Subject: Cordless robotic pool cleaner

Hello,

We supply a large pool-equipment manufacturer, which sells under its own name and reopens our price every autumn. For next season they want a cordless robotic cleaner for home pools that scrubs and vacuums the floor, the walls and the waterline. They plan on 20,000 a year. Factory cost has to start at 210 euros or less, and 3% comes off each year after that.

It works in chlorinated water down to 3 m and lies in the sun between runs. Electrics are to be IP68, and their housings must pass a proof at 0.48 bar from outside. One charge lasts 4 hours at a mean draw of 56 W. The nominal supply is 21.6 V, because the manufacturer's 25.2 V, 3 A lithium charger stays in use.

It should travel at 10 m a minute or more and draw at least 250 litres of water a minute. It must keep back grains of 0.2 mm and hold 3 litres of dirt, up to 1.5 kg when wet.

One person lifts it out, so 10 kg dry is the limit. The handle must take 160 N, as the cleaner comes up full of water, and has to be in their yellow. Everything must fit a carton insert of 470 x 430 x 300 mm. With the cleaner closed, a 12 mm test finger must not reach the pump's moving parts. The owner must be able to empty the dirt and change worn scrubbing parts without tools.

We are a plastics moulder with hand assembly. Our moulds can have side slides but no unscrewing cores, and we have no two-colour press. The bench builds about 90 a day with ordinary screwdrivers.

Regards,
Purchasing and product planning

## Design

## What water and wall ask for

I budget 9 kg dry. Hull plastics, sealed rooms and foam should displace about 8 litres, an estimate still to be tested, so the cleaner sinks with some 10 N. If half of that volume rises out at the waterline, the weight grows by 40 N, to 50 N, or 25 N per side.

The other cases are the 160 N lift and the proof pressure. On a dry room 143 x 240 mm inside, 0.048 N/mm² presses the lid with 1.65 kN. Energy is 56 W x 4 h = 224 Wh.

## Choosing how it runs, scrubs and filters

| Question | Taken | Alternative, and why it loses |
|---|---|---|
| Running gear | Two tracks, driven at the front | Two driven wheels lose their pull when that end lifts; four need a belt or more motors anyway |
| Brush | Two half rollers, geared to the wheels | One roller geared to both wheels would lock them together and stop the steering; own motors add 0.35 kg each and two more shaft seals, a cost I keep out of the 210 euros |
| Filter | Basket ahead of the pump | A bag behind it sends grit through a blade gap of about 1 mm |
| Dry space | Small motor box and battery case in a flooded hull | A dry hull of about 16 litres, less 4 for the basket, needs 12 kg to sink |
| Cells | 3.2 Ah, 6 in series, 4 in parallel | 2.6 Ah cells cost less, but last 4 h only when new; 3 in parallel last 3.7 h; 5 add six cells and 0.3 kg |

The basket fills the tail. The battery lies low amidships with the motor box above it, and the brushes lead.

## One motor per side for track and brush

A 120 rpm, 0.88 N m gearmotor turns a 13-tooth pinion inside the wheel's 51-tooth ring. The wheel then makes 30.6 rpm. With the band's middle at 66.6 mm radius, that is 12.8 m/min, and 12.8 x 18/22 = 10.5 m/min on an empty pack, if the speed falls only as the voltage does. A 106 rpm motor would fall to about 9 there.

The same ring drives a 19-tooth gear on each roller at 82 rpm. The fin tips move at 0.41 m/s while the floor passes at 0.21 m/s, so they scrub and throw dirt back toward the slot.

| Axis | Needs | Has |
|---|---|---|
| Wheel | 25 N x 66.6 mm = 1.7 N m, plus 0.6 for 5 N of brush drag | 3.1 N m rated, 5.3 peak |
| Impeller | 5.4 l/s x 3 kPa = 16 W, about 32 W at half efficiency | 0.13 N m at 2,800 rpm = 38 W |

At the motor's 1.5 N m peak, the pinion's 13 mm pitch radius gives 115 N. On a 12 mm face of module 2 that is about 16 MPa at the tooth root, low for glass-filled PBT. A ball bearing beside each drive shaft's seal takes the side load.

The track is moulded 4 mm short round a polyester tape. That is 0.4% stretch, or about 40 N from the tape, and saves a tensioner. The rated pull is 3.1 N m / 66.6 mm = 47 N, so the slack run keeps little tension.

## Moving the water and staying on the wall

Water enters a 24 x 150 mm slot, lifts a sprung flap, leaves its dirt in the basket and goes out through the deck. A 68 mm impeller of 50 mm pitch, with a third of slip, moves it at 1.6 m/s through 3,450 mm²: about 320 l/min.

The jet's reaction is about 8 N. Louvres lean it back 30 degrees, so about 4 N push the cleaner on and 7 N press it to the wall. That doesn't hold 10 N of sinking weight by itself; suction under the hull must supply the rest. At best, 3 kPa over the 200 x 66 mm between the skirts adds 40 N. With a friction of 0.6 that holds 4 + 0.6 x 47 = 32 N, not the 50 N with half the volume out. Foam floats sit high and two steel plates, 0.28 kg together, sit low. The plates can be left out to trim it.

So the controller ends the climb when the brushes' axis reaches the surface. On the way up the wall sensor measures the distance to it; after the last echo the drive motors' Hall sensors count the rest. About 0.6 litres of solid parts then stand out, and I count 1 litre, for water still in the rollers. That makes 10 + 10 = 20 N to hold, and takes (20 - 4) / 0.6 - 7 = 20 N of suction, half of the best case.

## Keeping two rooms dry

The motor box closes on a 3 mm silicone cord squeezed 22%. Three pillars carry its lid; the main board takes the room for a fourth. Two lip seals guard the pump shaft and one each drive shaft. The battery has its own welded case, so opening the motor box leaves the cells sealed.

## What the owner touches

A finger latch frees the lid, which opens 100 degrees, and the basket lifts out. The brushes are open sleeves that peel off from below. The handle is a separate yellow moulding, since there is no two-colour press.

Its four screws lie ahead of the hand. With the load 49 mm behind their middle and the pairs 52 mm apart, the rear two take about 115 N each, or some 1 MPa on their plastic threads.

## Materials and processes

At 20,000 a year moulds pay for nearly every shape. Walls are mostly 2.5 to 3.5 mm, most drawn faces have draft, and screws in plastic cut their own threads.

| Pieces | Material | Process |
|---|---|---|
| Chassis, shell, nose, lid, side covers and caps, handle, grip, outlet guide | ASA, for the sun | Injection moulded |
| Motor box, its lid, pump mount, battery case and lid | PC-ABS V0 | Injection moulded; the box's bearing seats bored |
| Wheels, idlers, latch, hinges, roller bushes and support | Acetal | Injection moulded |
| Pinions, roller gears, axle bushes, discs | PBT-GF30 | Injection moulded |
| Roller cores and hubs, inlet channel | ABS | Injection moulded; hubs bored |
| Basket, cover, flap, its seat | PP | Injection moulded, the first two over die-cut polyester cloth |
| Impeller; light window | PP-GF30; PC | Injection moulded |
| Tracks, brushes, skirts, drain flap | EPDM | Pressed |
| Gasket, button, tether | Silicone | Pressed |
| Floats; basket seal | Foam | Moulded; die cut |
| Trim plates | Stainless steel 316 | Stamped |
| Boards | FR4 | Etched, placed |

Motors, pack, bearings, shaft seals, sockets, wall sensor, valves, pins, spring and screws are bought.

## Leads, assembly and service

Battery, charging and sensor leads end in sealed M12 plugs on the box's lid. The charging lead is coiled, so the shell can be lifted with it plugged in. No lead crosses a moving joint.

The motor box and battery are built and tested with air first. Then the chassis takes inlet, battery, rollers, motor box and nose. Basket and shell follow, and the wheels, tracks and covers come last. Two screws free the outlet guide and give access to the impeller.

## Check against the brief

| Target | Result | Verdict |
|---|---|---|
| 470 x 430 x 300 mm | 421 x 385 x 268 | Met |
| 10 kg dry | 9 kg budget | To be tested |
| 4 h at 56 W | 24 x 3.2 Ah x 3.6 V = 276 Wh gives 4.9 h new, and 4 h until about a fifth is lost | Met |
| 21.6 V, 25.2 V charger | Six cells at 3.6 and 4.2 V | Met |
| IP68, 0.48 bar | 3 m of water is 0.3 bar, below the proof. Weak spots: box lid over the board, its stress not yet calculated; flat battery lid, which at the proof sags 1 to 4 mm, depending on how firmly the weld holds its edge, with 2 mm over the cells. It must be stiffened or get more room | Battery lid to be changed, then both rooms tested |
| 10 m/min | 12.8 at the motors' 22 V, 12.6 at 21.6 V; 10.5 at the 18 V of an empty pack, less if the load slows the motors further | Met at 21.6 V; empty pack to be checked on the motor's load curve |
| 250 l/min | About 320 | To be tested |
| 0.2 mm grains | 0.18 mm cloth; the cover's joint may leak | To be tested |
| 3 litres, 1.5 kg | 3.3 litres; 10 N on each cover loop, up to 20 N on one if the dirt lies at its end | Volume met; loops to be tested |
| 160 N lift | Screws are lightly loaded | Whole handle to be tested |
| 12 mm finger | 8.4 mm between louvres; beside the ring the gap narrows to under 7 | Met |
| Emptying and brush change without tools | Latch, lift-out basket, peel-off brush | Emptying met; brush change to be tested |
| Yellow handle | Own moulding; the shade needs their colour sample | Moulding met; shade to be matched |
| Chlorine and sun | ASA hull, but the latch in the sun is acetal, and so is running gear in the chlorine: the supplier must name a UV-stabilised grade and its chlorine limit. The cells' heat under a black hull in the sun is still to be calculated | To be tested |
| Slides only; 90 a day with screwdrivers | No moulded threads; nuts need spanners, knurled pins and ball bearings a hand press, the battery case and roller hubs an ultrasonic welder | Moulds met; screwdrivers alone missed; rate to be tested |
| Floor, walls, waterline | Grip depends on suction and trim; at best 32 N for the 20 N at the waterline, where the controller ends the climb. The suction that the skirts' 2 and 9 mm gaps leave must be worked out first | To be tested |
| 210 euros, then 3% a year | Served by three motors instead of five, no tensioner, and the same running gear and covers on both sides | Not costed; needs quotes, moulding and assembly times, and savings for the 3% |

## Next steps

Before release, ask the buyer whether the bench may have spanners, a hand press and an ultrasonic welder. If not, the nuts, press fits and welds must give way to joints for screwdrivers. Those have still to be worked out, and the model below doesn't have them.

At peak torque the track pulls 5.3 N m / 66.6 mm = 80 N. That uses up the 40 N in each of its two runs, so the slack one goes loose and the track may jump its cogs. The controller must cap the torque, or the track needs more stretch or a tensioner; this is open, and goes to the tank test once changed.

design.py (build123d, millimetres) builds the pieces and their assembly, and ends with product, the parts list, where each made piece names the folder of its shop programs. Its other words: bodies: what moves as one, the first standing still; joins: how the copies of a body hold; joints: a tree, each at 0 in the pose drawn; after: joints that move first; holds_by: the pair that keeps a setting, or hand, or load; stops: copies that meet at the end of a range; couples: gears, screws, belts and cables; rolls: how it runs on the floor; springs: their two ends; cables: drawn only; order: each copy with the way it comes from, and how far; show: about six seconds of the product at work; comes_out: pulls right out; along: threaded on before the wire is fixed; limbs: a latch, tab or flap that bends as part of its piece; yearly: how many are made in a year; spec: the ratings, loads, sizes and flows of such a product; drives: what moves each axis; tools: tool points with their payload. Part 1 of 4:

FILE: design.py
"""Cordless tracked pool cleaner. X runs forward from the tail, Y to the left, Z up from the tread."""

import math
from functools import cache

from build123d import *


def sin(angle):
    return math.sin(math.radians(angle))


def cos(angle):
    return math.cos(math.radians(angle))


def tan(angle):
    return math.tan(math.radians(angle))


def polar(centre, radius, angle):
    return centre[0] + radius * cos(angle), centre[1] + radius * sin(angle)


def paired(places):
    """Each place (x, y, ...) on the right and on the left."""
    return [(x, side * y, *rest) for x, y, *rest in places for side in SIDES]


SIDES = (-1, 1)  # right, left
WALL, SKIN, DRAFT, RIB_DRAFT = 2.5, 3.5, 1, 0.6
SMALL, MEDIUM, LARGE = 2.9, 3.5, 4.2  # screws for plastics
PILOT = {SMALL: 2.3, MEDIUM: 2.8, LARGE: 3.3}
CLEAR = {SMALL: 3.3, MEDIUM: 3.9, LARGE: 4.6}
BOSS = {SMALL: 6.4, MEDIUM: 7.6, LARGE: 9}

# Tracks. Levels of the running gear are measured outward from the track's inner edge.
WHEELBASE, SLOPE = 312, 12
IDLER = (39, 39)
WHEEL = polar(IDLER, WHEELBASE, SLOPE / 2)
LUGS, LUG_HEIGHT, LUG_BASE = 36, 3.5, 9
LUG_TIP, FIRST_LUG = 4, -2.5
BAND = 3
IDLER_R, WHEEL_R = (z - LUG_HEIGHT - BAND for _, z in (IDLER, WHEEL))
TRACK_Y, TRACK_WIDTH = 145, 42
TRACK_STRETCH, CORD_WIDTH, CORD_THICK = 2, 41, 0.6  # its ends are moulded so much closer than the axles
COG_HEIGHT, COG_BASE, COG_TIP = 4, 6.8, 4.4
COG_INSET, COG_GAP = 6, 3.6
WHEEL_TEETH, IDLER_TEETH, TOOTH_DEPTH = 32, 16, 4.3
TOOTH_TIP, TOOTH_ROOT = 3.2, 3.8
WEB = (19.6, 22.4)
RIM = (4, 36.5)
STUB_D, BUSH_D, BUSH_LENGTH, BUSH_FLANGE = 12, 18, 19, 3.5
DISC_D, DISC_THICK, THRUST_RING = 40, 2.5, (17.2, 19.5)
END_PLAY, BORE_PLAY, BUSH_DRAFT = 0.3, 0.25, 0.5
AXLES = ((IDLER, 8.5), (WHEEL, 13))  # centre and the level of its bush
KEY_THICK, KEY_DEPTH, ROSETTE_RS = 3, 2, (18, 20)
CHEEK_RIBS, CHEEK_RIB_R = (0, 45, 90, 180, 225, 270), 46  # about the front axle

# Gears: one ring in each wheel, driven by the pinion, drives the roller
MODULE, SHIFT, BACKLASH, PRESSURE_ANGLE = 2, 0.3, 0.3, 20
RING_TEETH, PINION_TEETH, ROLLER_TEETH = 51, 13, 19
GEAR_FACE = (0.5, 12.5)
DRIVE_ANGLE, ROLLER_ANGLE = 150, -49
DRIVE = polar(WHEEL, MODULE * (RING_TEETH - PINION_TEETH) / 2, DRIVE_ANGLE)
ROLLER = polar(WHEEL, MODULE * (RING_TEETH - ROLLER_TEETH) / 2, ROLLER_ANGLE)

# Brush rollers
FINS, FIN_ROOT, FIN_TIP = 22, 3.4, 1.2
SCRUB = 0.5  # the fins reach so far below the tread, and further as the lugs give
BRUSH_R = ROLLER[1] + SCRUB
ROLLER_Y, ROLLER_LENGTH, CORE_D = 6, 128, 48
ROLLER_VENT_D, ROLLER_VENT_PCD = 5, 32
SLEEVE_D, SLEEVE_GRIP, SLEEVE_SEAM = 56, 1.1, 1.5
FIN_SEGMENTS, SLIT_WIDTH, SLIT_DEPTH = 5, 1.5, 11
HOOK_RIB_HEIGHT, HOOK_RIB_WIDTH, HOOK_RIB_LEAN = 2.2, 5, 25
JOURNAL_D, HEXAGON, HEXAGON_DEPTH = 16, 13, 16
ROLLER_BUSH_D, ROLLER_BUSH_FLAT, THRUST_GAP = 22, 10, 0.25
HOOD_R, SUPPORT_XS = 49.2, (350, 368)

# Side covers
COVER_GAP, COVER_WALL, COVER_RIM, COVER_BEVEL = 0.5, 3.2, 10.3, 4.7
COVER_EDGE, COVER_FACE, COVER_VALLEY, COVER_DOME = 38, 46, 42, 5.5
CAP_DS, CAP_GAP, CAP_FLAT, COVER_BLEND = (25.4, 30.4), 0.3, 0.9, 1.5
CAP_SEATS, CAP_LEG, CAP_WELL_R = (41, 45.1), 7.5, 9.5
POSTS, POST_D, COVER_RIBS = (100, 200), 11, (50, 75, 125, 150, 175, 225)

# Body. The split, the lid's seam and the deck slope as the track's upper run; their heights are those at x = 0.
SPLIT_Z, SEAM_Z, DECK_Z = 50.5, 110.5, 169.6
REAR_X, REAR_LEAN, REAR_EDGE_R = 8, 7, 6
DECK_EDGE_R, DECK_END_R = 18, 14
HALF_WIDTH, SIDE_DRAFT, BROW_R = 140, 2, 25
WAIST_X, WAIST_ANGLE, WAIST_R = 90, 6, 400
SEAM_X, SEAM_LEAN, SEAM_R, SEAM_GAP = 175.3, 9.5, 22, 0.8
LAP, LAP_THICK, LAP_GAP, LOCATOR_XS = 3, 2, 0.25, (60, 135)  # the lip behind the seam
BROW_VENTS, BROW_VENT_D = paired([(262, 60)]), 3.5  # they let the air out
LUG_PLACES, LUG_THICK = paired([(75, 148), (175, 148), (270, 148)]), 4.5
PORT, DISH_D, DISH_FLOOR_D, DISH_DEPTH = (204.5, 156.5), 44, 36, 2.9
PORT_NUT, PORT_CAP_D, PORT_FLUTES, PORT_RECESS_D = 24, 23, 12, 17
TETHER_WIDTH, TETHER_REACH, TETHER_ANGLE = 3, 34.5, 215
TETHER_EYE_D, STUD_HEAD_D, STUD_D = 6.8, 4, 2.8
PORT_THREAD, PORT_NUT_THICK, PORT_CAP_HEIGHT, TETHER_THICK = 18, 3, 10, 1.2

# Handle
HANDLE_TOP, HANDLE_REAR_X, HANDLE_FRONT_X, HANDLE_ANGLE = 268.3, 209.3, 240.5, 49.5
HANDLE_WIDTH, HANDLE_EDGE_R, HANDLE_HEEL_R = 60.5, 21, 30
HANDLE_PROUD, WINDOW_Y, WINDOW_Z, WINDOW_R = 3.6, 104, 250, 14
BAR_X, BAR_Y = 229, 62  # the bar's middle is set forward, to let the jet by
HANDLE_VENTS, HANDLE_VENT_D = paired([(229, 110)]), 3  # they let the air out
HANDLE_SCREWS = paired([(262, 114, 218), (314, 114, 158)])
GRIP_SCREWS = paired([(238.5, 42, 256)])

# Lid
PAD_FRONT_X, PAD_HEIGHT, PAD_R = 102, 4.6, 18
LATCH_WIDTH, LATCH_X, LATCH_THICK = 60, 29.3, 2.6
LATCH_ROOM, LATCH_CATCH, LATCH_PLAY, LATCH_TRAVEL = 5, 1.5, 0.3, 3.5  # its travel in degrees
LEDGE, LATCH_RAMP, LATCH_UNDERCUT, POCKET_DEPTH = 6, 45, 8, 7  # the strikers and the pocket under them
BARB_Y, BARB_WIDTH, FINGER_LIP_Z, FINGER_LIP, FINGER_LIP_WIDTH = 21, 13, 132, 4, 27
LATCH_SCREWS = paired([(72, 16, 179)])
HINGE_AHEAD, HINGE_DOWN, HINGE_Y, HINGE_WIDTH = 16, 8, 111, 16
NECK_R, NECK_THICK, LID_ANGLE = 22, 4, 100
ARM_XS, ARM_Z, BRACKET_XS = (148, 162), 188, (208, 220)
BRACKET_Z, PIN_D, PIN_LENGTH = 201, 3, 24
FRICTION_D, FRICTION_THICK, FRICTION_SQUEEZED = 8, 2, 1.6

# Chassis and nose
FLOOR_Z, CHASSIS_WALL, TAIL_R = 14.6, 3.5, 20
FLOOR_RIB_YS, FLOOR_RIB_XS, FLOOR_RIB_Z = (-60, -20, 20, 60), ((74, 96), (128, 206), (301, 319)), 27
LIP, CHEEK_R, NOSE_R, BAY_Y = (405.5, 85.5), 55, 38, 136.3
NOSE_SCREWS = paired([(380, 90, 112)])
SONAR, SONAR_D = (390, 109.5), 12
INLET_X, INLET_LENGTH, INLET_WIDTH = 112, 150, 24
INLET_WALL, SKIRT_THICK, SKIRT_LENGTH = 2, 2, 200
SKIRT_GAP, FRONT_SKIRT_GAP = 2, 9  # over the floor
INLET_SCREW_X, INLET_SCREW_YS, INLET_BOSS = 26, (-80, 0, 80), 8.5
DRAIN_X, DRAIN_SLOTS, DRAIN_PITCH = 50, 20, 9
PLUG_X, PLUG_YS = 68, (-75, -25, 25, 75)
WEIGHT_SIZE, WEIGHT_PLATES, WEIGHT_HOLE, WEIGHT_SCREWS = (30, 196, 3), 2, 4.5, paired([(181.5, 76, 29)])

# Basket
BASKET_X, BASKET_LENGTH, BASKET_WIDTH, BASKET_Z = 102.5, 118, 244, 30
BASKET_HEIGHT, BASKET_WALL, BASKET_R = 136, 2.5, 10
MESH_THICK, MESH_LEVELS, BAR, BASKET_GRIP = 0.3, (8, 120), 5, 17
SEAT_HEIGHT, FLAP_PIVOT, FLAP_LUG_Y, FLAP_ANGLE = 30, (21, 33), 68.5, 70
SEAT_SCREWS = paired([(-10, 92), (10, 92)])
LOOP_DEPTH, LOOP_WIDTH, LOOP_THICK = 18, 26, 2.4  # the cover's catches
UPSTAND, COVER_MESH, COVER_MESH_Y = 7, (104, 50), 89
GRIP_SIZE, GRIP_ROOF = (24, 110), 0.7
HOOK_WIDTH, HOOK_CATCH, HOLD_DOWN_Y = 10, 1.5, 60

# Motor box, inside sizes
BOX_XS, BOX_Y, BOX_FLOOR, BOX_RIM = (188, 331), 120, 75.2, 118
BOX_WALL, BOX_FLANGE, BOX_TOP = 3.5, 14, 128
BOX_SCREWS = paired([(180, 126), (230, 129.5), (280, 129.5), (339, 126), (178.5, 63), (340.5, 63)]) + [(178.5, 0), (340.5, 0)]
BOX_FEET = paired([(196, 108, 60), (307, 108, 60)])
PILLAR_X, PILLAR_YS, PILLAR_WIDTH = 260, (-64, -16, 16), 10
CORD_D, GROOVE_OFFSET, GROOVE_WIDTH, GROOVE_DEPTH = 3, 3.4, 3.9, 2.35
MOTOR_Y, MOTOR_OFFSET, MOTOR_ANGLE = 119, 7, 142  # 37 mm gearmotor
MOTOR_PCD, MOTOR_HOLES, SEAT_THICK = 31, (-90, -30, 30, 90), 4.7
MOTOR = polar(DRIVE, MOTOR_OFFSET, MOTOR_ANGLE)
SHAFT_D, SHAFT_FLAT, SHAFT_END_Y = 8, 3, 157.5
COLLAR_D, COLLAR_Y = 21, 142
SEAL_D, SEAL_WIDTH, SEAL_GRIP = 16, 5, 0.25  # lip seal 8 x 16 x 5 and bearing 688
SEAT_PRESS = 0.06  # of the ball bearings in their bored seats
PUMP_X, MOUNT_HEIGHT, MOUNT_ROOF = 220, 24, 3.5  # 42 mm motor
MOUNT_FLANGE, MOUNT_PCD, PUMP_PCD = 4, 65, 30
IMPELLER_Z, IMPELLER_D, IMPELLER_PITCH = 175, 68, 50
IMPELLER_BORE, BLADES, BLADE_WRAP = 12, 3, 96
OUTLET_D, DUCT_Z, GUIDE_DEPTH = 70, 170, 16
GUIDE_PCD, GUIDE_ANGLES, GUIDE_EAR, GUIDE_EAR_Z = 84, (-120, 120), 11.4, 203.5
LOUVRES, LOUVRE_LEAN, LOUVRE_HEIGHT, LOUVRE_THICK = 5, 30, 13, 2
TOWER, TOWER_Z, TOWER_D, WINDOW_PCD = (218, 72), 198, 54, 42
SWITCH_PCD, SWITCH_Z, BUTTON_D, DIAPHRAGM_D = 34, 187, 9, 14
LAMP_ANGLES, LAMP_HOLE, LAMP_HOLE_R = (160, 90, 20), 3, 10
BOARD, BOARD_SIZE, BOARD_R = (239, 70, 84.2), (94, 92), 3
BOARD_HOLES, BOARD_HOLE, BOARD_THICK = (84, 82), 3.2, 1.6
SWITCH_BOARD, SWITCH_BOARD_R, SWITCH_PLUG = (42, 22), 6, (0, -7)
PLUGS = {"battery": (-27, -39), "charger": (-11, -39), "water": (3, -40), "sonar": (14.5, -40), "hall": (29.5, -40), "pump": (40, -24),
         "right": (40, 0), "left": (40, 24), "switch": (-21, 40)}  # on the main board
SOCKETS = ((218, -54, 180), (246, -84, 180), (294, 0, 0))  # battery, charger, sensor, with the heading of each lead
VALVE, ELECTRODES, PEGS = (206, -102), paired([(245, 44)]), paired([(296, 42), (296, 82)])
FLOAT_X, FLOAT_Y, FLOAT_WIDTH = 261, 62, 84
PEG_D, PEG_HEIGHT = 12, 22

# Battery block
BATTERY, CASE_SIZE, CASE_HEIGHT = (255, 0, 18.8), (88, 232), 42.5
CASE_WALL, GLAND, RELIEF_Y = 3.2, (-54, 28), 54
DIRECTOR = 0.4  # the ridge that starts an ultrasonic weld; it is drawn as moulded, before it melts
BATTERY_SCREWS = paired([(204.5, 80, 48), (305.5, 80, 48)])


# Sketches and features that the pieces share

SIDE_VIEW = Plane.XZ
SPLIT = Plane((0, 0, SPLIT_Z), x_dir=(cos(SLOPE), 0, sin(SLOPE)), z_dir=(-sin(SLOPE), 0, cos(SLOPE)))


def outline(corners):
    """A sketch through corners (u, v), or (u, v, radius) where they are round."""
    points, ends, edges = [Vector(c[0], c[1]) for c in corners], [], []
    for k, (p, corner) in enumerate(zip(points, corners)):
        a, b = (points[k - 1] - p).normalized(), (points[(k + 1) % len(points)] - p).normalized()
        r, half = corner[2] if len(corner) > 2 else 0, a.get_angle(b) / 2
        ends.append((p + a * (r / tan(half)), p + (a + b).normalized() * (r / sin(half) - r), p + b * (r / tan(half))) if r else (p,))
    for this, following in zip(ends, ends[1:] + ends[:1]):
        if len(this) > 1:
            edges.append(Edge.make_three_point_arc(*this))
        if (following[0] - this[-1]).length > 1e-6:
            edges.append(Edge.make_line(this[-1], following[0]))
    return Face(Wire(edges))


def oblong(length, width, r=0, at=(0, 0)):
    return outline([(at[0] + u * length / 2, at[1] + v * width / 2, r) for u, v in ((-1, -1), (1, -1), (1, 1), (-1, 1))])


def between(u0, u1, v0, v1, r=0):
    return oblong(abs(u1 - u0), abs(v1 - v0), r, ((u0 + u1) / 2, (v0 + v1) / 2))


def hexagon(flats):
    return outline([polar((0, 0), flats / 2 / cos(30), 60 * k) for k in range(6)])


def section(corners):
    """Half the section of a round piece, corners (radius, level), to be revolved about Z."""
    return SIDE_VIEW * outline(corners)


def prism(sketch, start, end, draft=0, on=Plane.XY):
    """The sketch at level start, extruded to level end and narrowing by the draft."""
    way = Vector(0, 0, end - start)
    solid = Solid.extrude(sketch.moved(Pos(0, 0, start)), way)
    if draft:
        walls = [f for f in solid.faces() if abs(f.normal_at().Z) < 0.5]
        solid = solid.draft(walls, Plane((0, 0, start), z_dir=way), draft)
    return on * solid


def slab(sketch, y0=-200, y1=200):
    """A side view (x, z) extruded across the body."""
    return prism(sketch, -y0, -y1, on=SIDE_VIEW)


def cone(at, d, start, end, draft=0, on=Plane.XY):
    """Round, d across at level start, narrowing toward level end by the draft."""
    base, height = Plane((at[0], at[1], start), x_dir=(3, 4, 0), z_dir=(0, 0, end - start)), abs(end - start)
    return on * (Solid.make_cone(d / 2, d / 2 - height * tan(draft), height, base) if draft else Solid.make_cylinder(d / 2, height, base))


def turned(corners, on=Plane.XY):
    return on * Solid.revolve(section(corners), 360, Axis.Z)


def rib(sketch, y, thick, root):
    """A side view (x, z) at y, thickest at height root and drafted away from it."""
    box = sketch.bounding_box()
    low, high = min(box.min.Y, root) - 1, max(box.max.Y, root) + 1
    half = [(thick / 2 - abs(z - root) * tan(RIB_DRAFT), z) for z in (low, root, high)]
    wedge = outline([(y + h, z) for h, z in half] + [(y - h, z) for h, z in half[::-1]])
    return slab(sketch, y - thick, y + thick) & prism(wedge, box.min.X - 1, box.max.X + 1, on=Plane.YZ)


def web(a, b, thick, root, tip, on=Plane.XY):
    """A straight drafted rib from a to b in plan, standing from level root to level tip."""
    run = Vector(b[0] - a[0], b[1] - a[1])
    place = Location((a[0], a[1], 0), math.degrees(math.atan2(run.Y, run.X)))
    return on * (place * prism(between(0, run.length, -thick / 2, thick / 2), root, tip, RIB_DRAFT))


def boss(at, screw, tip, root):
    return cone(at, BOSS[screw], tip, root, -RIB_DRAFT)


def pilot(at, screw, mouth, end, on=Plane.XY):
    """A cored hole for a screw to cut its thread in, with a lead-in."""
    r, way = PILOT[screw] / 2 + 0.05, math.copysign(1, end - mouth)
    return on * (Pos(at[0], at[1]) * turned([(0, mouth - way * 0.2), (r + 0.65, mouth - way * 0.2), (r, mouth + way * 0.5),
        (r - abs(end - mouth) * tan(RIB_DRAFT), end), (0, end)]))


def director(plan, root, tip):
    """The energy director of an ultrasonic weld: a ridge of 80 degrees with a narrow flat. plan(grow): the sketch of its middle line."""
    half = 0.1 + DIRECTOR * tan(40)
    return prism(plan(half), root, tip, 40) - prism(plan(-half), root, tip, -40)


def ring_of(count, shape, first=0):
    return [Rot(0, 0, first + 360 * k / count) * shape for k in range(count)]


def bolt_circle(centre, pcd, count=4, first=45):
    return [polar(centre, pcd / 2, first + 360 * k / count) for k in range(count)]


def cut(*tools):
    add(list(tools), mode=Mode.SUBTRACT)


def join(*features):
    add(list(features))


def flank(side):
    """Sketch plane on the robot's middle whose levels run outward; its v is up on the right and down on the left."""
    return Plane((0, 0, 0), x_dir=(1, 0, 0), z_dir=(0, side, 0))


def axle(side, centre, turn=0, y=TRACK_Y):
    """A place on a cross axis, Z outward, turned as seen from the right."""
    return Location(Plane((centre[0], side * y, centre[1]), x_dir=(cos(turn), 0, sin(turn)), z_dir=(0, side, 0)))


def sloped(z0, x):
    return z0 + x * tan(SLOPE)


def crossing(p, angle, q, other):
    """Where the line through p at one angle meets that through q at the other."""
    run = ((q[0] - p[0]) * sin(other) - (q[1] - p[1]) * cos(other)) / sin(other - angle)
    return polar(p, run, angle)


def below(z0):
    """All that lies under a sloping level."""
    return slab(outline([(-100, -100), (550, -100), (550, sloped(z0, 550)), (-100, sloped(z0, -100))]), -250, 250)


# Body skin: the shell and the lid are cut from it

def plan(inset=0, stretch=1):
    half = HALF_WIDTH - inset
    left = [(-60, half - (WAIST_X + 60) * tan(WAIST_ANGLE), 0), (WAIST_X, half, WAIST_R), (480, half, 0)]
    return outline([(x * stretch, -y, r) for x, y, r in left] + [(x * stretch, y, r) for x, y, r in left[::-1]])


def flank_y(x):
    return HALF_WIDTH - max(WAIST_X - x, 0) * tan(WAIST_ANGLE)


def sides(inset):
    """The room between the body's drafted sides."""
    return prism(plan(inset - 20 * tan(SIDE_DRAFT), 1 / cos(SLOPE)), -20, 200, SIDE_DRAFT, SPLIT)


def front_line(inset):
    return HANDLE_FRONT_X - inset / sin(HANDLE_ANGLE), HANDLE_TOP


def rounded_sides(body, radius):
    tops = [f for f in body.faces() if f.normal_at().Z > 0.5]
    return body.fillet(radius, [e for f in tops for e in f.edges() if abs(e.center().Y) > WINDOW_Y])


def rounded_rear(body, radius):
    rear = [e for f in body.faces() if f.normal_at().X < -0.6 for e in f.edges()]
    return body.fillet(radius, [e for e in rear if rear.count(e) == 1 and e.center().Z > sloped(SPLIT_Z, e.center().X)])


@cache
def skin(inset=0):
    rear, deck, foot = (REAR_X + inset / cos(REAR_LEAN), 0), (0, DECK_Z - inset / cos(SLOPE)), (0, SPLIT_Z - 6 - inset)
    front = front_line(HANDLE_PROUD + inset)
    profile = outline([crossing(rear, 90 - REAR_LEAN, foot, SLOPE), crossing(front, -HANDLE_ANGLE, foot, SLOPE),
                       (*crossing(front, -HANDLE_ANGLE, deck, SLOPE), BROW_R - inset), crossing(rear, 90 - REAR_LEAN, deck, SLOPE)])
    body = rounded_rear(rounded_sides((slab(profile) & sides(inset)).solid(), DECK_EDGE_R - inset), REAR_EDGE_R - inset)
    # The deck's rear end is rounded further than the upright corners
    end = polar(crossing(rear, 90 - REAR_LEAN, deck, SLOPE), 0.1, 135)
    spandrel = outline([polar(end, 20, 270 - REAR_LEAN), (*end, DECK_END_R - inset), polar(end, 20, SLOPE), polar(end, 20, 135)])
    return (body - slab(spandrel)).solid()


SEAM_TOP = (SEAM_X, sloped(DECK_Z, SEAM_X))
HINGE = polar(polar(SEAM_TOP, HINGE_AHEAD, SLOPE), HINGE_DOWN, SLOPE - 90)
PORT_Y = HALF_WIDTH - SPLIT.to_local_coords(Vector(PORT[0], 0, PORT[1])).Z * tan(SIDE_DRAFT)
PORT_AXIS = Vector(0, -cos(SIDE_DRAFT), 0) + SPLIT.z_dir * sin(SIDE_DRAFT)
PORT_FACE = Plane(Vector(PORT[0], -PORT_Y, PORT[1]) - PORT_AXIS * DISH_DEPTH, x_dir=Vector(0, 0, 1).cross(PORT_AXIS), z_dir=PORT_AXIS)
LEDGE_X = crossing((REAR_X, 0), 90 - REAR_LEAN, (0, SEAM_Z), SLOPE)[0] + LEDGE
CATCH_Z = sloped(SEAM_Z - SEAM_GAP / 2 - WALL, LEDGE_X - LATCH_CATCH)
GUIDE_SCREWS = [polar((PUMP_X, 0), GUIDE_PCD / 2, a) for a in GUIDE_ANGLES]
WELL_Z = TOWER_Z + 10
NOSE_X = crossing(front_line(HANDLE_PROUD), -HANDLE_ANGLE, (0, SPLIT_Z), SLOPE)[0]


def lid_zone(grow):
    """The part of the side view that belongs to the lid."""
    low, front = (0, SEAM_Z - grow), (SEAM_X + grow, SEAM_TOP[1])
    return slab(outline([(-60, sloped(low[1], -60)), (*crossing(low, SLOPE, front, 90 - SEAM_LEAN), SEAM_R + grow), polar(front, 120, 90 - SEAM_LEAN),
                         (-60, 325)]), -250, 250)


def socket(at, screw, seat, top=260):
    """A cup sunk into a cover for another piece's boss: its outside and its hollow."""
    d = BOSS[screw] + 0.5
    return cone(at, d + 4, seat - WALL, top, -DRAFT), cone(at, d, seat, top + 1, -DRAFT)


def shell_hollows():
    return [socket(p, LARGE, p[2])[1] for p in HANDLE_SCREWS] + [cone(TOWER, 38, WELL_Z, 240, -15)]


def guide_ears(width, top, bottom):
    """Round the outlet guide's screws, from the duct's wall outward."""
    ear = between(OUTLET_D / 2 + 1, (GUIDE_PCD + width) / 2, -width / 2, width / 2)
    ear = ear.fillet_2d(width / 2 - 0.2, ear.vertices().group_by(Axis.X)[-1])
    return [Location((PUMP_X, 0, 0), a) * prism(ear, top, bottom, RIB_DRAFT) for a in GUIDE_ANGLES]


def guide_body(grow=0, sunk=0):
    """The outlet guide's ring and ears, or the socket that they lie in."""
    ring = cone((PUMP_X, 0), OUTLET_D + 2 * (WALL + 0.2 + grow), 230, 180, RIB_DRAFT) - below(DECK_Z - GUIDE_DEPTH - sunk)
    return ring + guide_ears(GUIDE_EAR + 2 * grow, 220, GUIDE_EAR_Z - sunk)


def latch_pocket(grow=0):
    """Takes the latch's foot and shuts its channel off from the hull."""
    rear, front, half = LEDGE_X - LEDGE + SKIN - 1.5 * grow, LATCH_X + LATCH_THICK + LATCH_ROOM - 1 + grow, LATCH_WIDTH / 2 + 1.2 + grow
    return prism(between(rear, front, -half, half), CATCH_Z + 8, CATCH_Z - POCKET_DEPTH - grow, RIB_DRAFT)


def latch_windows():
    """Through the rear wall, under the strikers. Their roofs fall toward the strikers' tips, so that a pull on the lid draws the barbs in."""
    side = outline([(LEDGE_X + 0.1, CATCH_Z), polar((LEDGE_X + 0.1, CATCH_Z), 45, 180 - LATCH_UNDERCUT),
                    polar((LEDGE_X + 0.1, CATCH_Z - POCKET_DEPTH), 45, 180 + DRAFT), (LEDGE_X + 0.1, CATCH_Z - POCKET_DEPTH)])
    return [slab(side) & prism(oblong(BARB_WIDTH + 2, 40, 0, (y, CATCH_Z)), LEDGE_X + 1, -20, -DRAFT, Plane.YZ) for y in (-BARB_Y, BARB_Y)]


def strikers():
    tip = (LEDGE_X, CATCH_Z + 1)
    top = polar(tip, 7, 90 + LATCH_RAMP)
    side = outline([(LEDGE_X, CATCH_Z - 1), tip, top, (15, top[1]), (15, CATCH_Z - 1)])
    return [slab(side) & skin() & prism(oblong(100, BARB_WIDTH + 2, 0, (0, y)), CATCH_Z - 1, 130, DRAFT) for y in (-BARB_Y, BARB_Y)]


def make_shell():
    inside, pump = skin(SKIN / 2), (PUMP_X, 0)
    ledge_z = SEAM_Z - SEAM_GAP / 2 - WALL
    with BuildPart() as shell:
        add(skin())
        cut(skin(SKIN))
        # The lid closes over a lip, so that the pump draws from the floor and not through the seam; the hinge arms pass it in notches
        notches = [slab(between(160, 190, 180, 220), side * (HINGE_Y - CHEEK_Y), side * (HINGE_Y + CHEEK_Y)) for side in SIDES]
        join(((inside - skin(SKIN + LAP_GAP + LAP_THICK)) & lid_zone(SEAM_GAP / 2 + WALL)) - notches, latch_pocket(WALL) & inside)
        # Thicker wall behind the charging port
        join(prism(outline([(-25, -24, 20), (25, -24, 20), (27, 70), (-27, 70)]), 1.5, -1.7, on=PORT_FACE) & inside)
        # Sockets of the handle, the button's well with a lip down to the light window, and bosses of the hinges
        join(*[socket(p, LARGE, p[2])[0] & inside for p in HANDLE_SCREWS], cone(TOWER, 42, WELL_Z - WALL, 240, -15) & inside,
             cone(TOWER, 35.2, WELL_Z - 1, TOWER_Z + WINDOW_THICK + 0.3, DRAFT))
        hinge_screws = paired([(x, HINGE_Y) for x in BRACKET_XS])
        join(*[boss(p, MEDIUM, BRACKET_Z, 240) & inside for p in hinge_screws])
        # The impeller's duct, and the socket into which the outlet guide is screwed from outside
        join(cone(pump, OUTLET_D + 2 * WALL, DUCT_Z, 230, -RIB_DRAFT) & inside, guide_body(WALL + 0.2, WALL) & inside,
             *guide_ears(BOSS[MEDIUM], GUIDE_EAR_Z, GUIDE_EAR_Z - 13.5))
        # Foot that closes the corners beside the nose, and the screw lugs behind the tracks
        join((prism(between(325, NOSE_X, -HALF_WIDTH + 0.2, HALF_WIDTH - 0.2), 100, 140) & below(SPLIT_Z + WALL)) - inside - below(SPLIT_Z - 1))
        join(*[prism(lug_plan(x, y), sloped(SPLIT_Z, x) - 2, sloped(SPLIT_Z, x) + LUG_THICK) - inside for x, y in LUG_PLACES])
        channel = prism(oblong(100, LATCH_WIDTH + 2 * (1.5 + SKIN)), 100, 140)
        cut(below(SPLIT_Z), lid_zone(-LAP), lid_zone(SEAM_GAP / 2) - (skin(SKIN + LAP_GAP) - channel), latch_pocket())
        join(*strikers())
        cut(*latch_windows())
        # Ribs locate the shell in the chassis
        for x, y in paired([(x, flank_y(x)) for x in LOCATOR_XS]):
            out, foot, top = math.copysign(1, y), sloped(SPLIT_Z, x), sloped(ledge_z, x) + 1
            side = outline([(y - out * u, z) for u, z in ((7.5, top), (6.4, foot - 5), (4.6, foot - 5), (3.5, foot - 3),
                                                          (3.4, foot + 0.5), (1.8, foot + 0.5), (2.8, top))])
            join(Rot(0, 0, 90) * rib(side, -x, 2.2, top))
        # Tongues that close the slots of the drive shafts
        for side in SIDES:
            tongue = (shaft_slot(-0.3) & below(SPLIT_Z + 0.5)) - slab(between(0, 400, 0, DRIVE[1] + 4)) - cone(DRIVE, COLLAR_D + 0.6, -200, 200,
                on=SIDE_VIEW)
            join(tongue & web((280, side * (HALF_WIDTH - WALL / 2)), (350, side * (HALF_WIDTH - WALL / 2)), WALL - 0.2, 122, 90))
        cut(*shell_hollows(), cone(TOWER, 31.6, WELL_Z + 1, TOWER_Z, RIB_DRAFT), guide_body(0.2), cone(pump, OUTLET_D + 0.3, DUCT_Z, 230, RIB_DRAFT))
        cut(*[cone(p, CLEAR[LARGE], p[2] - 4, p[2] + 1) for p in HANDLE_SCREWS], *[cone(p, BROW_VENT_D, 215, 230, -DRAFT) for p in BROW_VENTS],
            *[cone(p, CLEAR[MEDIUM], sloped(SPLIT_Z, p[0]) - 3, sloped(SPLIT_Z, p[0]) + LUG_THICK + 1) for p in LUG_PLACES])
        cut(*[pilot(p, MEDIUM, BRACKET_Z, sloped(DECK_Z, p[0]) - 2.3) for p in hinge_screws],
            *[pilot(p, MEDIUM, GUIDE_EAR_Z, GUIDE_EAR_Z - 11.5) for p in GUIDE_SCREWS])
        cut(port_dish())
    return shell.part


def port_dish():
    rise = (DISH_D - DISH_FLOOR_D) / 2 / DISH_DEPTH
    return turned([(0, -4), (PORT_THREAD / 2 + 0.2, -4), (PORT_THREAD / 2 + 0.2, 0), (DISH_FLOOR_D / 2, 0), (DISH_D / 2 + rise, DISH_DEPTH + 1),
                   (0, DISH_DEPTH + 1)], PORT_FACE)


def lug_plan(x, y):
    out = math.copysign(1, y)
    return outline([(x - 5, out * 132), (x + 5, out * 132), (x + 4.4, y + out * 4.5, 4), (x - 4.4, y + out * 4.5, 4)])


def shaft_slot(grow=0):
    """Its round foot pilots the motor box's collar, and so sets the pinion's distance from the wheel's axle in the same wall."""
    half = COLLAR_D / 2 + 0.15 + grow
    return slab(outline([(DRIVE[0] - half, DRIVE[1] - half, half - 0.3), (DRIVE[0] + half, DRIVE[1] - half, half - 0.3), (DRIVE[0] + half + 1, 135),
                         (DRIVE[0] - half - 1, 135)]))


def latch_recess(grow=0):
    """The channel in the lid's rear wall in which the latch is pressed forward."""
    x, top = LATCH_X + LATCH_THICK + LATCH_ROOM + grow, DECK_Z - grow + 0.3
    kept = outline([(x - 1.6, 90), (150, 90), (150, sloped(top, 150)), (x, sloped(top, x), 12 - grow)])
    return prism(between(0, 47 + grow, -LATCH_WIDTH / 2 - 1 - grow, LATCH_WIDTH / 2 + 1 + grow), 100, 200, -RIB_DRAFT) - slab(kept)


def lid_hollows():
    return [socket(p, SMALL, p[2])[1] for p in LATCH_SCREWS]


def make_lid():
    inside = skin(SKIN / 2)
    arm_screws = paired([(x, HINGE_Y) for x in ARM_XS])
    with BuildPart() as lid:
        add(skin())
        cut(skin(SKIN) - latch_recess(SKIN), latch_recess())
        # Behind the seam's open groove, the wall's inner half stands on the shell
        land = (below(SEAM_Z + SEAM_GAP) - below(SEAM_Z - SEAM_GAP / 2)) & skin(1.5) & slab(between(0, SEAM_X - SEAM_R - 5, 0, 300))
        add(lid_zone(-SEAM_GAP / 2) + land, mode=Mode.INTERSECT)
        # Bosses, and ribs that hold the basket and its cover down
        join(*[socket(p, SMALL, p[2])[0] & inside for p in LATCH_SCREWS], *[boss(p, MEDIUM, ARM_Z, 240) & inside for p in arm_screws])
        cover = BASKET_Z + BASKET_HEIGHT + BASKET_WALL
        hold_down = outline([(48, sloped(DECK_Z - 2, 48)), (50, cover + 0.3), (146, cover + 0.3), (164, sloped(DECK_Z - 2, 164))])
        join(*[rib(hold_down, side * HOLD_DOWN_Y, 2.2, 200) for side in SIDES])
        join(*[web((BASKET_X, side * (BASKET_WIDTH / 2 - 6)), (BASKET_X, side * HALF_WIDTH), 2, sloped(DECK_Z, BASKET_X), cover) & inside
               for side in SIDES])
        cut(*lid_hollows(), *[cone(p, CLEAR[SMALL], p[2] - 4, p[2] + 1) for p in LATCH_SCREWS])
        cut(*[pilot(p, MEDIUM, ARM_Z, sloped(DECK_Z, p[0]) - 2.2) for p in arm_screws])
    return lid.part


def latch_profile(inset):
    top, x = DECK_Z + PAD_HEIGHT - inset, LATCH_X + inset
    corner = crossing((x, 165), 90 - DRAFT, (0, top), SLOPE)
    brow = (PAD_FRONT_X - 7 - inset, sloped(top, PAD_FRONT_X - 7 - inset))
    toe = polar(brow, 12, -22)
    return outline([(x - 1.3, 165 - 1.3 / tan(DRAFT)), (toe[0], 165 - 1.3 / tan(DRAFT)), toe, (*brow, 12 - inset), (*corner, PAD_R - inset)])


BARB, BARB_LAND = (LEDGE_X - LATCH_CATCH, CATCH_Z - LATCH_PLAY + LATCH_CATCH * tan(LATCH_UNDERCUT)), 0.6
LATCH_FOOT = crossing((BARB[0], BARB[1] - BARB_LAND), 90 + LATCH_RAMP, (LATCH_X + LATCH_THICK - 0.5, 165), 90 - DRAFT)


def make_latch():
    leg_x, lid_top, (foot_x, foot_z) = LATCH_X - (165 - CATCH_Z) * tan(DRAFT), below(DECK_Z), LATCH_FOOT
    with BuildPart() as latch:
        add(slab(latch_profile(0)) & prism(between(0, 120, -LATCH_WIDTH / 2, LATCH_WIDTH / 2), foot_z, 210, RIB_DRAFT))
        fillet([e for e in latch.edges() if abs(e.center().Y) > 20 and e.center().Z > CATCH_Z and e.center().X < PAD_FRONT_X + 1], 1.5)
        # Hollow under the pad, which rests on the lid by its rim; leg, two barbs, bosses, and a lip to lift the lid by
        rims = [slab(between(LATCH_X + 3.5, 130, 150, 220), side * (LATCH_WIDTH / 2 - 3.5), side * 50) - lid_top for side in SIDES]
        cut(slab(latch_profile(LATCH_THICK)) - rims, lid_top & slab(between(50, 130, 0, 220)))
        (tip, top), root, z = BARB, leg_x + 0.5, FINGER_LIP_Z
        barb = [BARB, (tip, top - BARB_LAND), LATCH_FOOT, (foot_x, top - (foot_x - tip) * tan(LATCH_UNDERCUT))]
        lip = [(root, z), (root - FINGER_LIP, z + 0.1, 0.5), (root - FINGER_LIP, z + 1.6, 0.8), (root, z + 2.4)]
        join(*[slab(outline(barb), y - BARB_WIDTH / 2, y + BARB_WIDTH / 2) for y in (-BARB_Y, BARB_Y)],
             slab(outline(lip), -FINGER_LIP_WIDTH / 2, FINGER_LIP_WIDTH / 2))
        # The barbs' ramp runs on to a pointed foot, which the closing lid brings down on the strikers' slope
        cut(slab(outline([LATCH_FOOT, polar(LATCH_FOOT, 8, 90 + LATCH_RAMP), polar(LATCH_FOOT, 8, 180 + LATCH_RAMP)])))
        join(*[boss(p, SMALL, p[2], 220) & below(DECK_Z + PAD_HEIGHT - 1) for p in LATCH_SCREWS])
        cut(*[pilot(p, SMALL, p[2], p[2] + 8) for p in LATCH_SCREWS])
    return latch.part


# Handle

@cache
def handle_skin(inset=0):
    top, front, foot = (180, HANDLE_TOP - inset), front_line(inset), (0, SPLIT_Z - 3 - inset)
    profile = outline([crossing(top, 90, foot, SLOPE), crossing(front, -HANDLE_ANGLE, foot, SLOPE), crossing(front, -HANDLE_ANGLE, top, 0), top])
    left = [(BAR_X + inset, BAR_Y + inset / 4, 30 + inset), (HANDLE_REAR_X + inset, WINDOW_Y - 4 + inset / 4, 16 - inset),
            (HANDLE_REAR_X + inset, 170, 0), (420, 170, 0)]
    rear = prism(outline(left + [(x, -y, r) for x, y, r in left[::-1]]), HANDLE_TOP + 1, 60, -RIB_DRAFT)
    body = (rounded_sides((slab(profile) & sides(inset - HANDLE_PROUD)).solid(), HANDLE_EDGE_R - inset) & rear).solid()
    return body if inset else rounded_rear(body, 1.5)


def handle_window(grow=0):
    y, z = WINDOW_Y + grow, WINDOW_Z + grow
    return prism(outline([(-y - 3, 90), (y + 3, 90), (y, z, WINDOW_R + grow), (-y, z, WINDOW_R + grow)]), 150, 420, on=Plane.YZ)


def handle_underside():
    """All that lies behind and under the arms' rear edges."""
    edge, rear_x, foot = front_line(HANDLE_WIDTH), HANDLE_REAR_X + 0.6, (0, SPLIT_Z + WALL + 0.5)
    heel = crossing(edge, -HANDLE_ANGLE, (rear_x, 0), 90)
    top = polar(heel, 9, 100)
    return slab(outline([(140, 60), (430, 60), (430, sloped(foot[1], 430)), crossing(edge, -HANDLE_ANGLE, foot, SLOPE), (*heel, HANDLE_HEEL_R), top,
                         (140, top[1])]), -250, 250)


def make_handle():
    inside = handle_skin(SKIN / 2)
    with BuildPart() as handle:
        add(handle_skin())
        cut(handle_skin(SKIN))
        # Bulkheads in the arms and ribs in the bar
        join(*[(web((221, side * (WINDOW_Y + WALL + 1.3)), (221, side * 150), 2.4, HANDLE_TOP, 190) & inside) - handle_window(WALL + 0.3)
               for side in SIDES])
        join(*[web((HANDLE_REAR_X - 2, y), (262, y), 1.6, HANDLE_TOP, WINDOW_Z + WALL) & inside for y in (-85, -60, -20, 20, 60, 85)])
        cut(handle_window(), handle_underside(), skin(-0.3))
        join(*[boss(p, LARGE, p[2], 260) & inside for p in HANDLE_SCREWS],
             *[boss(p, SMALL, p[2], HANDLE_TOP - 1) & inside for p in GRIP_SCREWS])
        cut(*[pilot(p, LARGE, p[2], p[2] + 18.5) for p in HANDLE_SCREWS], *[pilot(p, SMALL, p[2], p[2] + 9.5) for p in GRIP_SCREWS])
        cut(*[cone(p, HANDLE_VENT_D, HANDLE_TOP - SKIN - 0.5, HANDLE_TOP + 1) for p in HANDLE_VENTS])
    return handle.part


def grip_hollows():
    return [cone(p, 6.6, p[2] - WALL, WINDOW_Z - 1, -2) for p in GRIP_SCREWS]


def make_grip():
    """Closes the handle from below."""
    with BuildPart() as grip:
        add((handle_window(WALL) - handle_window()) & handle_skin(SKIN + 0.2))
        cut(skin(-0.4), slab(between(272, 430, 0, 300)), slab(between(0, 430, 0, 205)))
        join(*[cone(p, 10.6, p[2], WINDOW_Z + 1, -2) for p in GRIP_SCREWS])
        cut(*grip_hollows(), *[cone(p, CLEAR[SMALL], WINDOW_Z, p[2] + 1) for p in GRIP_SCREWS])
    return grip.part


# Side covers and their caps: X along the line of the axles, from the idler

def teardrop(inset, rear=IDLER_R - COVER_GAP, length=WHEELBASE):
    r0, r1, a = rear - inset, rear - inset + length * sin(SLOPE / 2), 90 + SLOPE / 2
    tail, nose = [polar((0, 0), r0, t) for t in (a, 180, -a)], [polar((length, 0), r1, t) for t in (-a, 0, a)]
    return Face(Wire([Edge.make_three_point_arc(*tail), Edge.make_line(tail[2], nose[0]), Edge.make_three_point_arc(*nose),
                      Edge.make_line(nose[2], tail[0])]))


@cache
def dome(inset=0):
    """The cover's crown: a cone between two spheres."""
    bases = [r - COVER_GAP - COVER_RIM - COVER_BEVEL for r in (IDLER_R, WHEEL_R)]
    rises = [COVER_DOME * b / bases[1] for b in bases]
    radii = [(b * b + h * h) / (2 * h) for b, h in zip(bases, rises)]
    a, b = (Vector(x, 0, COVER_VALLEY + h - r) for x, h, r in zip((0, WHEELBASE), rises, radii))
    length, r0, r1 = (b - a).length, radii[0] - inset, radii[1] - inset
    t = 90 + math.degrees(math.asin((r1 - r0) / length))
    tail, nose = [polar((0, 0), r0, u) for u in (180, (180 + t) / 2, t)], [polar((length, 0), r1, u) for u in (t, t / 2, 0)]
    half = Face(Wire([Edge.make_three_point_arc(*tail), Edge.make_line(tail[2], nose[0]), Edge.make_three_point_arc(*nose),
                      Edge.make_line(nose[2], tail[0])]))
    return Plane(a, x_dir=b - a, z_dir=(0, 1, 0)) * Solid.revolve(half, 360, Axis.X)


@cache
def cover_skin(inset=0):
    face, edge, bevel = COVER_FACE - inset, COVER_EDGE - inset, math.degrees(math.atan(COVER_BEVEL / (COVER_FACE - COVER_VALLEY)))
    rim = prism(teardrop(-inset), edge, face, DRAFT)
    rim = rim.fillet(1.5, rim.edges().group_by(Axis.Z)[-1])
    rim -= prism(teardrop(COVER_RIM - 0.4 * inset - tan(bevel)), face + 1, edge - 0.5, bevel)
    crown = rim + (dome(inset) & prism(teardrop(COVER_RIM + 2), edge, 60))
    if inset:
        return crown
    slopes = [f for f in crown.faces() if abs(f.normal_at().Z - sin(bevel)) < 0.01 and f.center().Z < face - 1]
    edges = [e for f in slopes for e in f.edges()]
    return crown.fillet(COVER_BLEND, [e for e in edges if edges.count(e) == 1])


def cap_wells():
    """Under each cap: its seat, the well of its legs, and the cup of the axle's screw."""
    wells = []
    for x, d, seat, (_, level) in zip((0, WHEELBASE), CAP_DS, CAP_SEATS, AXLES):
        floor, cup = seat - CAP_LEG + 2, level + BUSH_LENGTH + DISC_THICK + WALL
        wells.append(Pos(x, 0) * turned([(0, cup), (4.5, cup), (4.7, floor), (CAP_WELL_R - 0.1, floor), (CAP_WELL_R, seat), (d / 2 + CAP_GAP, seat),
                                         (d / 2 + CAP_GAP + 0.3, seat + 10), (0, seat + 10)]))
    return wells


def make_side_cover():
    inside = dome(COVER_WALL / 2)
    with BuildPart() as cover:
        add(cover_skin())
        cut(cover_skin(COVER_WALL))
        for x, d, seat, (_, level) in zip((0, WHEELBASE), CAP_DS, CAP_SEATS, AXLES):
            floor, foot = seat - CAP_LEG, level + BUSH_LENGTH + DISC_THICK
            join(Pos(x, 0) * turned([(0, foot), (6.4, foot), (6.6, floor), (CAP_WELL_R + 1.9, floor), (CAP_WELL_R + 2, seat - 2),
                                     (d / 2 + 2, seat - 2), (d / 2 + 2.3, seat + 8), (0, seat + 8)]) & inside)
        # Ribs, and posts that stand in the chassis's sockets
        spans = [(x, IDLER_R + x * tan(SLOPE / 2) - COVER_RIM - 7) for x in COVER_RIBS]
        join(*[web((x, -v), (x, v), 2.1, 50, RIM[1] - 6) & inside for x, v in spans])
        foot = HALF_WIDTH - TRACK_Y + 8
        join(*[Pos(x, 0) * turned([(3.8, foot), (POST_D / 2 - 0.6, foot), (POST_D / 2, foot + 0.6), (POST_D / 2 + 0.5, 50), (3.3, 50)]) & inside
               for x in POSTS])
        cut(*cap_wells())
        for x, seat in zip((0, WHEELBASE), CAP_SEATS):
            cut(cone((x, 0), CLEAR[LARGE], 20, 45),
                *[prism(between(x + s * 7, x + s * CAP_WELL_R, -2.8, 2.8), seat - CAP_LEG - 1, seat + 1, -RIB_DRAFT) for s in SIDES])
    return cover.part


def hub_cap(k):
    x, d, seat = (0, WHEELBASE)[k], CAP_DS[k], CAP_SEATS[k]
    catch, face = seat - CAP_LEG + 0.05, CAP_WELL_R - 0.1
    with BuildPart() as cap:
        # Two flats leave slots for a blade
        add(cone((0, 0), d, seat, seat + 6, 2) & prism(oblong(2 * d, d - 2 * CAP_FLAT), seat, seat + 6, 2) & (Pos(-x, 0) * dome()))
        # Snap legs, ramped both ways, so that the cap can be prised off
        leg = outline([(face - 1.2, seat + 0.5), (face - 1, catch - 2.4), (face - 0.2, catch - 2.4), (face + 0.6, catch - 0.9),
                       (face + 0.6, catch - 0.5), (face, catch), (face, seat + 0.5)])
        join(*ring_of(2, rib(leg, 0, 5, seat)))
    return cap.part


def make_rear_cap():
    return hub_cap(0)


def make_front_cap():
    return hub_cap(1)


# Tracks and wheels

MOULDED_BASE = WHEELBASE - TRACK_STRETCH
MOULDED_REAR = polar(IDLER, TRACK_STRETCH / 2, SLOPE / 2)
MOULDED_ENDS = (MOULDED_REAR, polar(MOULDED_REAR, MOULDED_BASE, SLOPE / 2))
PITCH_RS = [z - LUG_HEIGHT - BAND / 2 for _, z in MOULDED_ENDS]
RUN = MOULDED_BASE * cos(SLOPE / 2)
WRAPS = (PITCH_RS[0] * math.radians(180 - SLOPE), PITCH_RS[1] * math.radians(180 + SLOPE))
TRACK_LENGTH = 2 * RUN + sum(WRAPS)
COG_PITCH = TRACK_LENGTH / LUGS / 2

def along_track(distance):
    """The place on the band's middle line, and the way outward, at a distance forward from under the idler."""
    d, (rear, front) = distance % TRACK_LENGTH, MOULDED_ENDS
    if d < RUN:
        return (rear[0] + d, rear[1] - PITCH_RS[0]), -90
    if (d := d - RUN) < WRAPS[1]:
        angle = math.degrees(d / PITCH_RS[1]) - 90
        return polar(front, PITCH_RS[1], angle), angle
    if (d := d - WRAPS[1]) < RUN:
        return polar(polar(front, PITCH_RS[1], 90 + SLOPE), d, 180 + SLOPE), 90 + SLOPE
    angle = 90 + SLOPE + math.degrees((d - RUN) / PITCH_RS[0])
    return polar(rear, PITCH_RS[0], angle), angle


def tooth_turn(distance):
    """The angle of the wheel's tooth that stands between two cogs near that distance."""
    return along_track(FIRST_LUG + (round((distance - FIRST_LUG) / COG_PITCH) + 0.5) * COG_PITCH)[1]


COGS = [Location((*at, 0), angle) for at, angle in (along_track(FIRST_LUG + k * COG_PITCH) for k in range(2 * LUGS))]
COG_ROWS = ((COG_INSET, (TRACK_WIDTH - COG_GAP) / 2), ((TRACK_WIDTH + COG_GAP) / 2, TRACK_WIDTH - COG_INSET))


def track_loop(thick, width):
    """A layer about the band's middle line, from one edge."""
    outer, inner = (Location((*MOULDED_REAR, 0), SLOPE / 2) * teardrop(side * thick / 2, PITCH_RS[0], MOULDED_BASE) for side in SIDES)
    return prism(outer - inner, 0, width)


def make_track_cord():
    """An endless polyester tape in the band; it sets the track's length and carries its pull."""
    with BuildPart() as cord:
        add(track_loop(CORD_THICK, CORD_WIDTH))
    return cord.part


def make_track():
    out = BAND / 2
    lug = outline([(0, -LUG_BASE / 2 - 1), (out + LUG_HEIGHT, -LUG_TIP / 2, 0.8), (out + LUG_HEIGHT, LUG_TIP / 2, 0.8), (0, LUG_BASE / 2 + 1)])
    cog = outline([(0, COG_BASE / 2 + 0.4), (-out - COG_HEIGHT, COG_TIP / 2), (-out - COG_HEIGHT, -COG_TIP / 2), (0, -COG_BASE / 2 - 0.4)])
    with BuildPart() as track:
        add(track_loop(BAND, TRACK_WIDTH))
        with Locations(*COGS[::2]):
            add(prism(lug, 0, TRACK_WIDTH))
        # Two staggered rows of cogs, between which the wheels' guide rings run
        for k, row in enumerate(COG_ROWS):
            with Locations(*COGS[k::2]):
                add(prism(cog, *row))
        cut(track_loop(CORD_THICK, CORD_WIDTH))
    return track.part


def gear_outline(teeth, root, tip, thicker):
    """Involute teeth, one of them on X; thicker is added to the tooth at the pitch circle."""
    pitch = MODULE * teeth / 2
    base = pitch * cos(PRESSURE_ANGLE)
    roll = lambda r: math.tan(a := math.acos(base / max(r, base))) - a
    half = lambda r: math.degrees((MODULE * (math.pi / 2 + 2 * SHIFT * tan(PRESSURE_ANGLE)) + thicker) / 2 / pitch + roll(pitch) - roll(r))
    radii, edges = [root + (tip - root) * k / 4 for k in range(5)], []
    for k in range(teeth):
        middle, step = 360 * k / teeth, 360 / teeth
        up, down = [polar((0, 0), r, middle - half(r)) for r in radii], [polar((0, 0), r, middle + half(r)) for r in radii[::-1]]
        edges += [Edge.make_spline([Vector(p) for p in up]), Edge.make_line(up[-1], down[0]), Edge.make_spline([Vector(p) for p in down]),
                  Edge.make_line(down[-1], polar((0, 0), root, middle + step - half(root)))]
    return Wire(edges)


def gear(teeth, root, tip, thicker, start, end, draft):
    less = abs(end - start) * tan(draft)
    return Solid.make_loft([Pos(0, 0, start) * gear_outline(teeth, root, tip, thicker),
                            Pos(0, 0, end) * gear_outline(teeth, root - less, tip - less, thicker - 2 * less)], ruled=True)


def spur(teeth):
    pitch = MODULE * (teeth / 2 + SHIFT)
    return gear(teeth, pitch - 1.25 * MODULE, pitch + 0.95 * MODULE, -BACKLASH / 2, *GEAR_FACE, RIB_DRAFT)


def journal_r(z):
    """The axle bush's radius, z above its foot."""
    return BUSH_D / 2 - (z - BUSH_FLANGE) * tan(BUSH_DRAFT)


def sprocket(radius, teeth, level):
    """Web, guide ring, toothed rim and hub of a wheel whose bush stands at that level. Its bore has the bush's taper, and two wide
    thrust rings hold it upright between the bush's flange and the disc."""
    root, hub, bore = radius - TOOTH_DEPTH, BUSH_D / 2 + 3.2, lambda z: journal_r(z - level) + BORE_PLAY / 2
    low, high = level + BUSH_FLANGE + END_PLAY / 2, level + BUSH_LENGTH - END_PLAY / 2
    lean = lambda z: min(abs(z - w) for w in WEB) * tan(RIB_DRAFT)
    tooth = outline([(root - 1, -TOOTH_ROOT / 2), (radius - 0.1, -TOOTH_TIP / 2), (radius - 0.1, TOOTH_TIP / 2), (root - 1, TOOTH_ROOT / 2)])
    inner, outer = THRUST_RING
    with BuildPart() as wheel:
        revolve(section([(bore(low) + 0.5, low), (hub - lean(low), low), (hub, WEB[0]), (root - 2.4, WEB[0]), (root - 2.4 + lean(RIM[0]), RIM[0]),
                         (root - lean(RIM[0]), RIM[0]), (root, WEB[0]),
                         (radius, WEB[0]), (radius, WEB[1]), (root, WEB[1]), (root - lean(RIM[1]), RIM[1]), (root - 2.4 + lean(RIM[1]), RIM[1]),
                         (root - 2.4, WEB[1]),
                         (hub, WEB[1]), (hub - lean(high), high), (bore(high), high), (bore(low + 0.5), low + 0.5)]), Axis.Z)
        join(*[turned([(inner, w), (outer, w), (outer - lean(z), z), (inner + lean(z), z)]) for w, z in zip(WEB, (low, high))])
        with PolarLocations(0, teeth):
            join(prism(tooth, WEB[0], RIM[0], RIB_DRAFT), prism(tooth, WEB[1], RIM[1], RIB_DRAFT))
    return wheel.part


def make_drive_wheel():
    pitch, root = MODULE * (RING_TEETH / 2 + SHIFT), WHEEL_R - TOOTH_DEPTH
    with BuildPart() as wheel:
        add(sprocket(WHEEL_R, WHEEL_TEETH, AXLES[1][1]))
        add(cone((0, 0), 2 * pitch + 9.6, WEB[0], GEAR_FACE[0], RIB_DRAFT) - gear(RING_TEETH, pitch - 0.95 * MODULE, pitch + 1.2 * MODULE,
            BACKLASH / 2, WEB[0], GEAR_FACE[0], -RIB_DRAFT))
        with PolarLocations(0, 8, 180 / WHEEL_TEETH):
            add(web((pitch + 4, 0), (root - 1.5, 0), 1.8, WEB[0], RIM[0] + 2))
        # Four windows, and two ribs on each spoke
        with PolarLocations(0, 4, 45):
            cut(prism(outline([(19, 0, 6), (46, -20, 6), (46, 20, 6)]), WEB[0], WEB[1], -DRAFT))
        with PolarLocations(0, 4):
            join(*[web((BUSH_D / 2 + 1, y), (root - 1.5, y), 1.8, WEB[1], WEB[1] + 7) for y in (-4.5, 4.5)])
    return wheel.part


def make_idler():
    with BuildPart() as idler:
        add(sprocket(IDLER_R, IDLER_TEETH, AXLES[0][1]))
        with PolarLocations(0, 8, 180 / IDLER_TEETH):
            add(web((BUSH_D / 2 + 2, 0), (IDLER_R - TOOTH_DEPTH - 1.2, 0), 1.8, WEB[0], 14))
    return idler.part


def make_axle_bush():
    """Its flange is screwed down on the chassis's rosette, and the keys of the stub stand in its slots."""
    bore, end = STUB_D / 2, journal_r(BUSH_LENGTH - 0.5)
    with BuildPart() as bush:
        revolve(section([(bore + 0.7, 0), (DISC_D / 2, 0), (DISC_D / 2 - 0.1, BUSH_FLANGE), (BUSH_D / 2, BUSH_FLANGE), (end, BUSH_LENGTH - 0.5),
                         (end - 0.5, BUSH_LENGTH), (bore + 0.03, BUSH_LENGTH), (bore + 0.2, 0.4)]), Axis.Z)
        cut(*ring_of(4, prism(between(0, 10, -KEY_THICK / 2 - 0.2, KEY_THICK / 2 + 0.2), 0, KEY_DEPTH)))
        cut(prism(oblong(2 * BUSH_D, KEY_THICK + 0.4), BUSH_LENGTH - KEY_DEPTH, BUSH_LENGTH))
    return bush.part


def make_axle_disc():
    """Keyed to the bush."""
    with BuildPart() as disc:
        revolve(section([(CLEAR[LARGE] / 2, 0), (DISC_D / 2, 0), (DISC_D / 2 - 0.05, DISC_THICK, 0.8), (CLEAR[LARGE] / 2, DISC_THICK)]), Axis.Z)
        join(*ring_of(2, prism(between(STUB_D / 2 + 0.3, BUSH_D / 2 - 0.5, -KEY_THICK / 2, KEY_THICK / 2), 0, 0.3 - KEY_DEPTH, 5)))
    return disc.part


def flatted(d, flat, start, end, draft=0):
    return cone((0, 0), d, start, end, draft) & prism(between(-d, flat, -d, d), start, end, draft)


PINION_SEAT = SHAFT_END_Y - TRACK_Y


def make_pinion():
    hub_end = COLLAR_Y - TRACK_Y + 1
    with BuildPart() as pinion:
        add(spur(PINION_TEETH))
        join(cone((0, 0), 13, GEAR_FACE[0], hub_end), cone((0, 0), 12, PINION_SEAT, PINION_SEAT + WALL, DRAFT))
        cut(flatted(SHAFT_D + 0.06, SHAFT_FLAT + 0.03, PINION_SEAT, hub_end, -RIB_DRAFT),
            turned([(0, hub_end), (4.6, hub_end), (0, hub_end + 4.6)]) & flatted(10, 3.6, hub_end, 0))
        cut(cone((0, 0), 4.4, 0, 20))
        # Cored between hub and rim
        floor = GEAR_FACE[1] - WALL
        groove = cone((0, 0), 18.2, GEAR_FACE[0], floor, DRAFT) - cone((0, 0), 13, GEAR_FACE[0], floor, -DRAFT)
        cut(groove - ring_of(4, web((0, 0), (12, 0), 2, floor + 1, 0), 45))
    return pinion.part


CORE_END = ROLLER_Y + ROLLER_LENGTH
SPIGOT = (CORE_END - HEXAGON_DEPTH - TRACK_Y, CORE_END - TRACK_Y)


def roller_gear_hollow():
    return turned([(0, SPIGOT[0] + WALL), (4.5, SPIGOT[0] + WALL), (4.8, GEAR_FACE[1] + 1), (0, GEAR_FACE[1] + 1)])


def make_roller_gear():
    """Gear, journal and driving hexagon in one."""
    with BuildPart() as wheel:
        add(spur(ROLLER_TEETH))
        cut(cone((0, 0), 29.6, GEAR_FACE[1], GEAR_FACE[0] + 3, DRAFT) - cone((0, 0), 14.5, GEAR_FACE[1], GEAR_FACE[0] + 3, -DRAFT) - ring_of(4,
            web((0, 0), (18, 0), 1.8, 3, 13), 45))
        join(cone((0, 0), JOURNAL_D, GEAR_FACE[0], SPIGOT[1], 0.5), prism(hexagon(HEXAGON), SPIGOT[1], SPIGOT[0], RIB_DRAFT))
        cut(roller_gear_hollow(), cone((0, 0), CLEAR[LARGE], SPIGOT[0], 0))
    return wheel.part


THRUST_FLANGE = (CORE_END + THRUST_GAP - TRACK_Y, BAY_Y + 0.3 - TRACK_Y)


def make_roller_bush():
    """Goes into the chassis's cheek from inside; a flat keeps it from turning, and its flange takes the roller's thrust."""
    (low, high), bore, r = THRUST_FLANGE, JOURNAL_D / 2 + 0.2, ROLLER_BUSH_D / 2 - 0.1
    with BuildPart() as bush:
        revolve(section([(bore - 0.1, low), (r + 3, low), (r + 3, high), (r, high), (r, -0.5), (r - 0.5, 0), (bore + 0.5, 0), (bore, -0.5)]), Axis.Z)
        cut(prism(between(ROLLER_BUSH_FLAT - 0.1, 15, -10, 10), high, 1))
    return bush.part


def core_radius(z):
    return CORE_D / 2 - z * tan(RIB_DRAFT)


SEAM_ANGLE = 180 / FINS  # between two fins
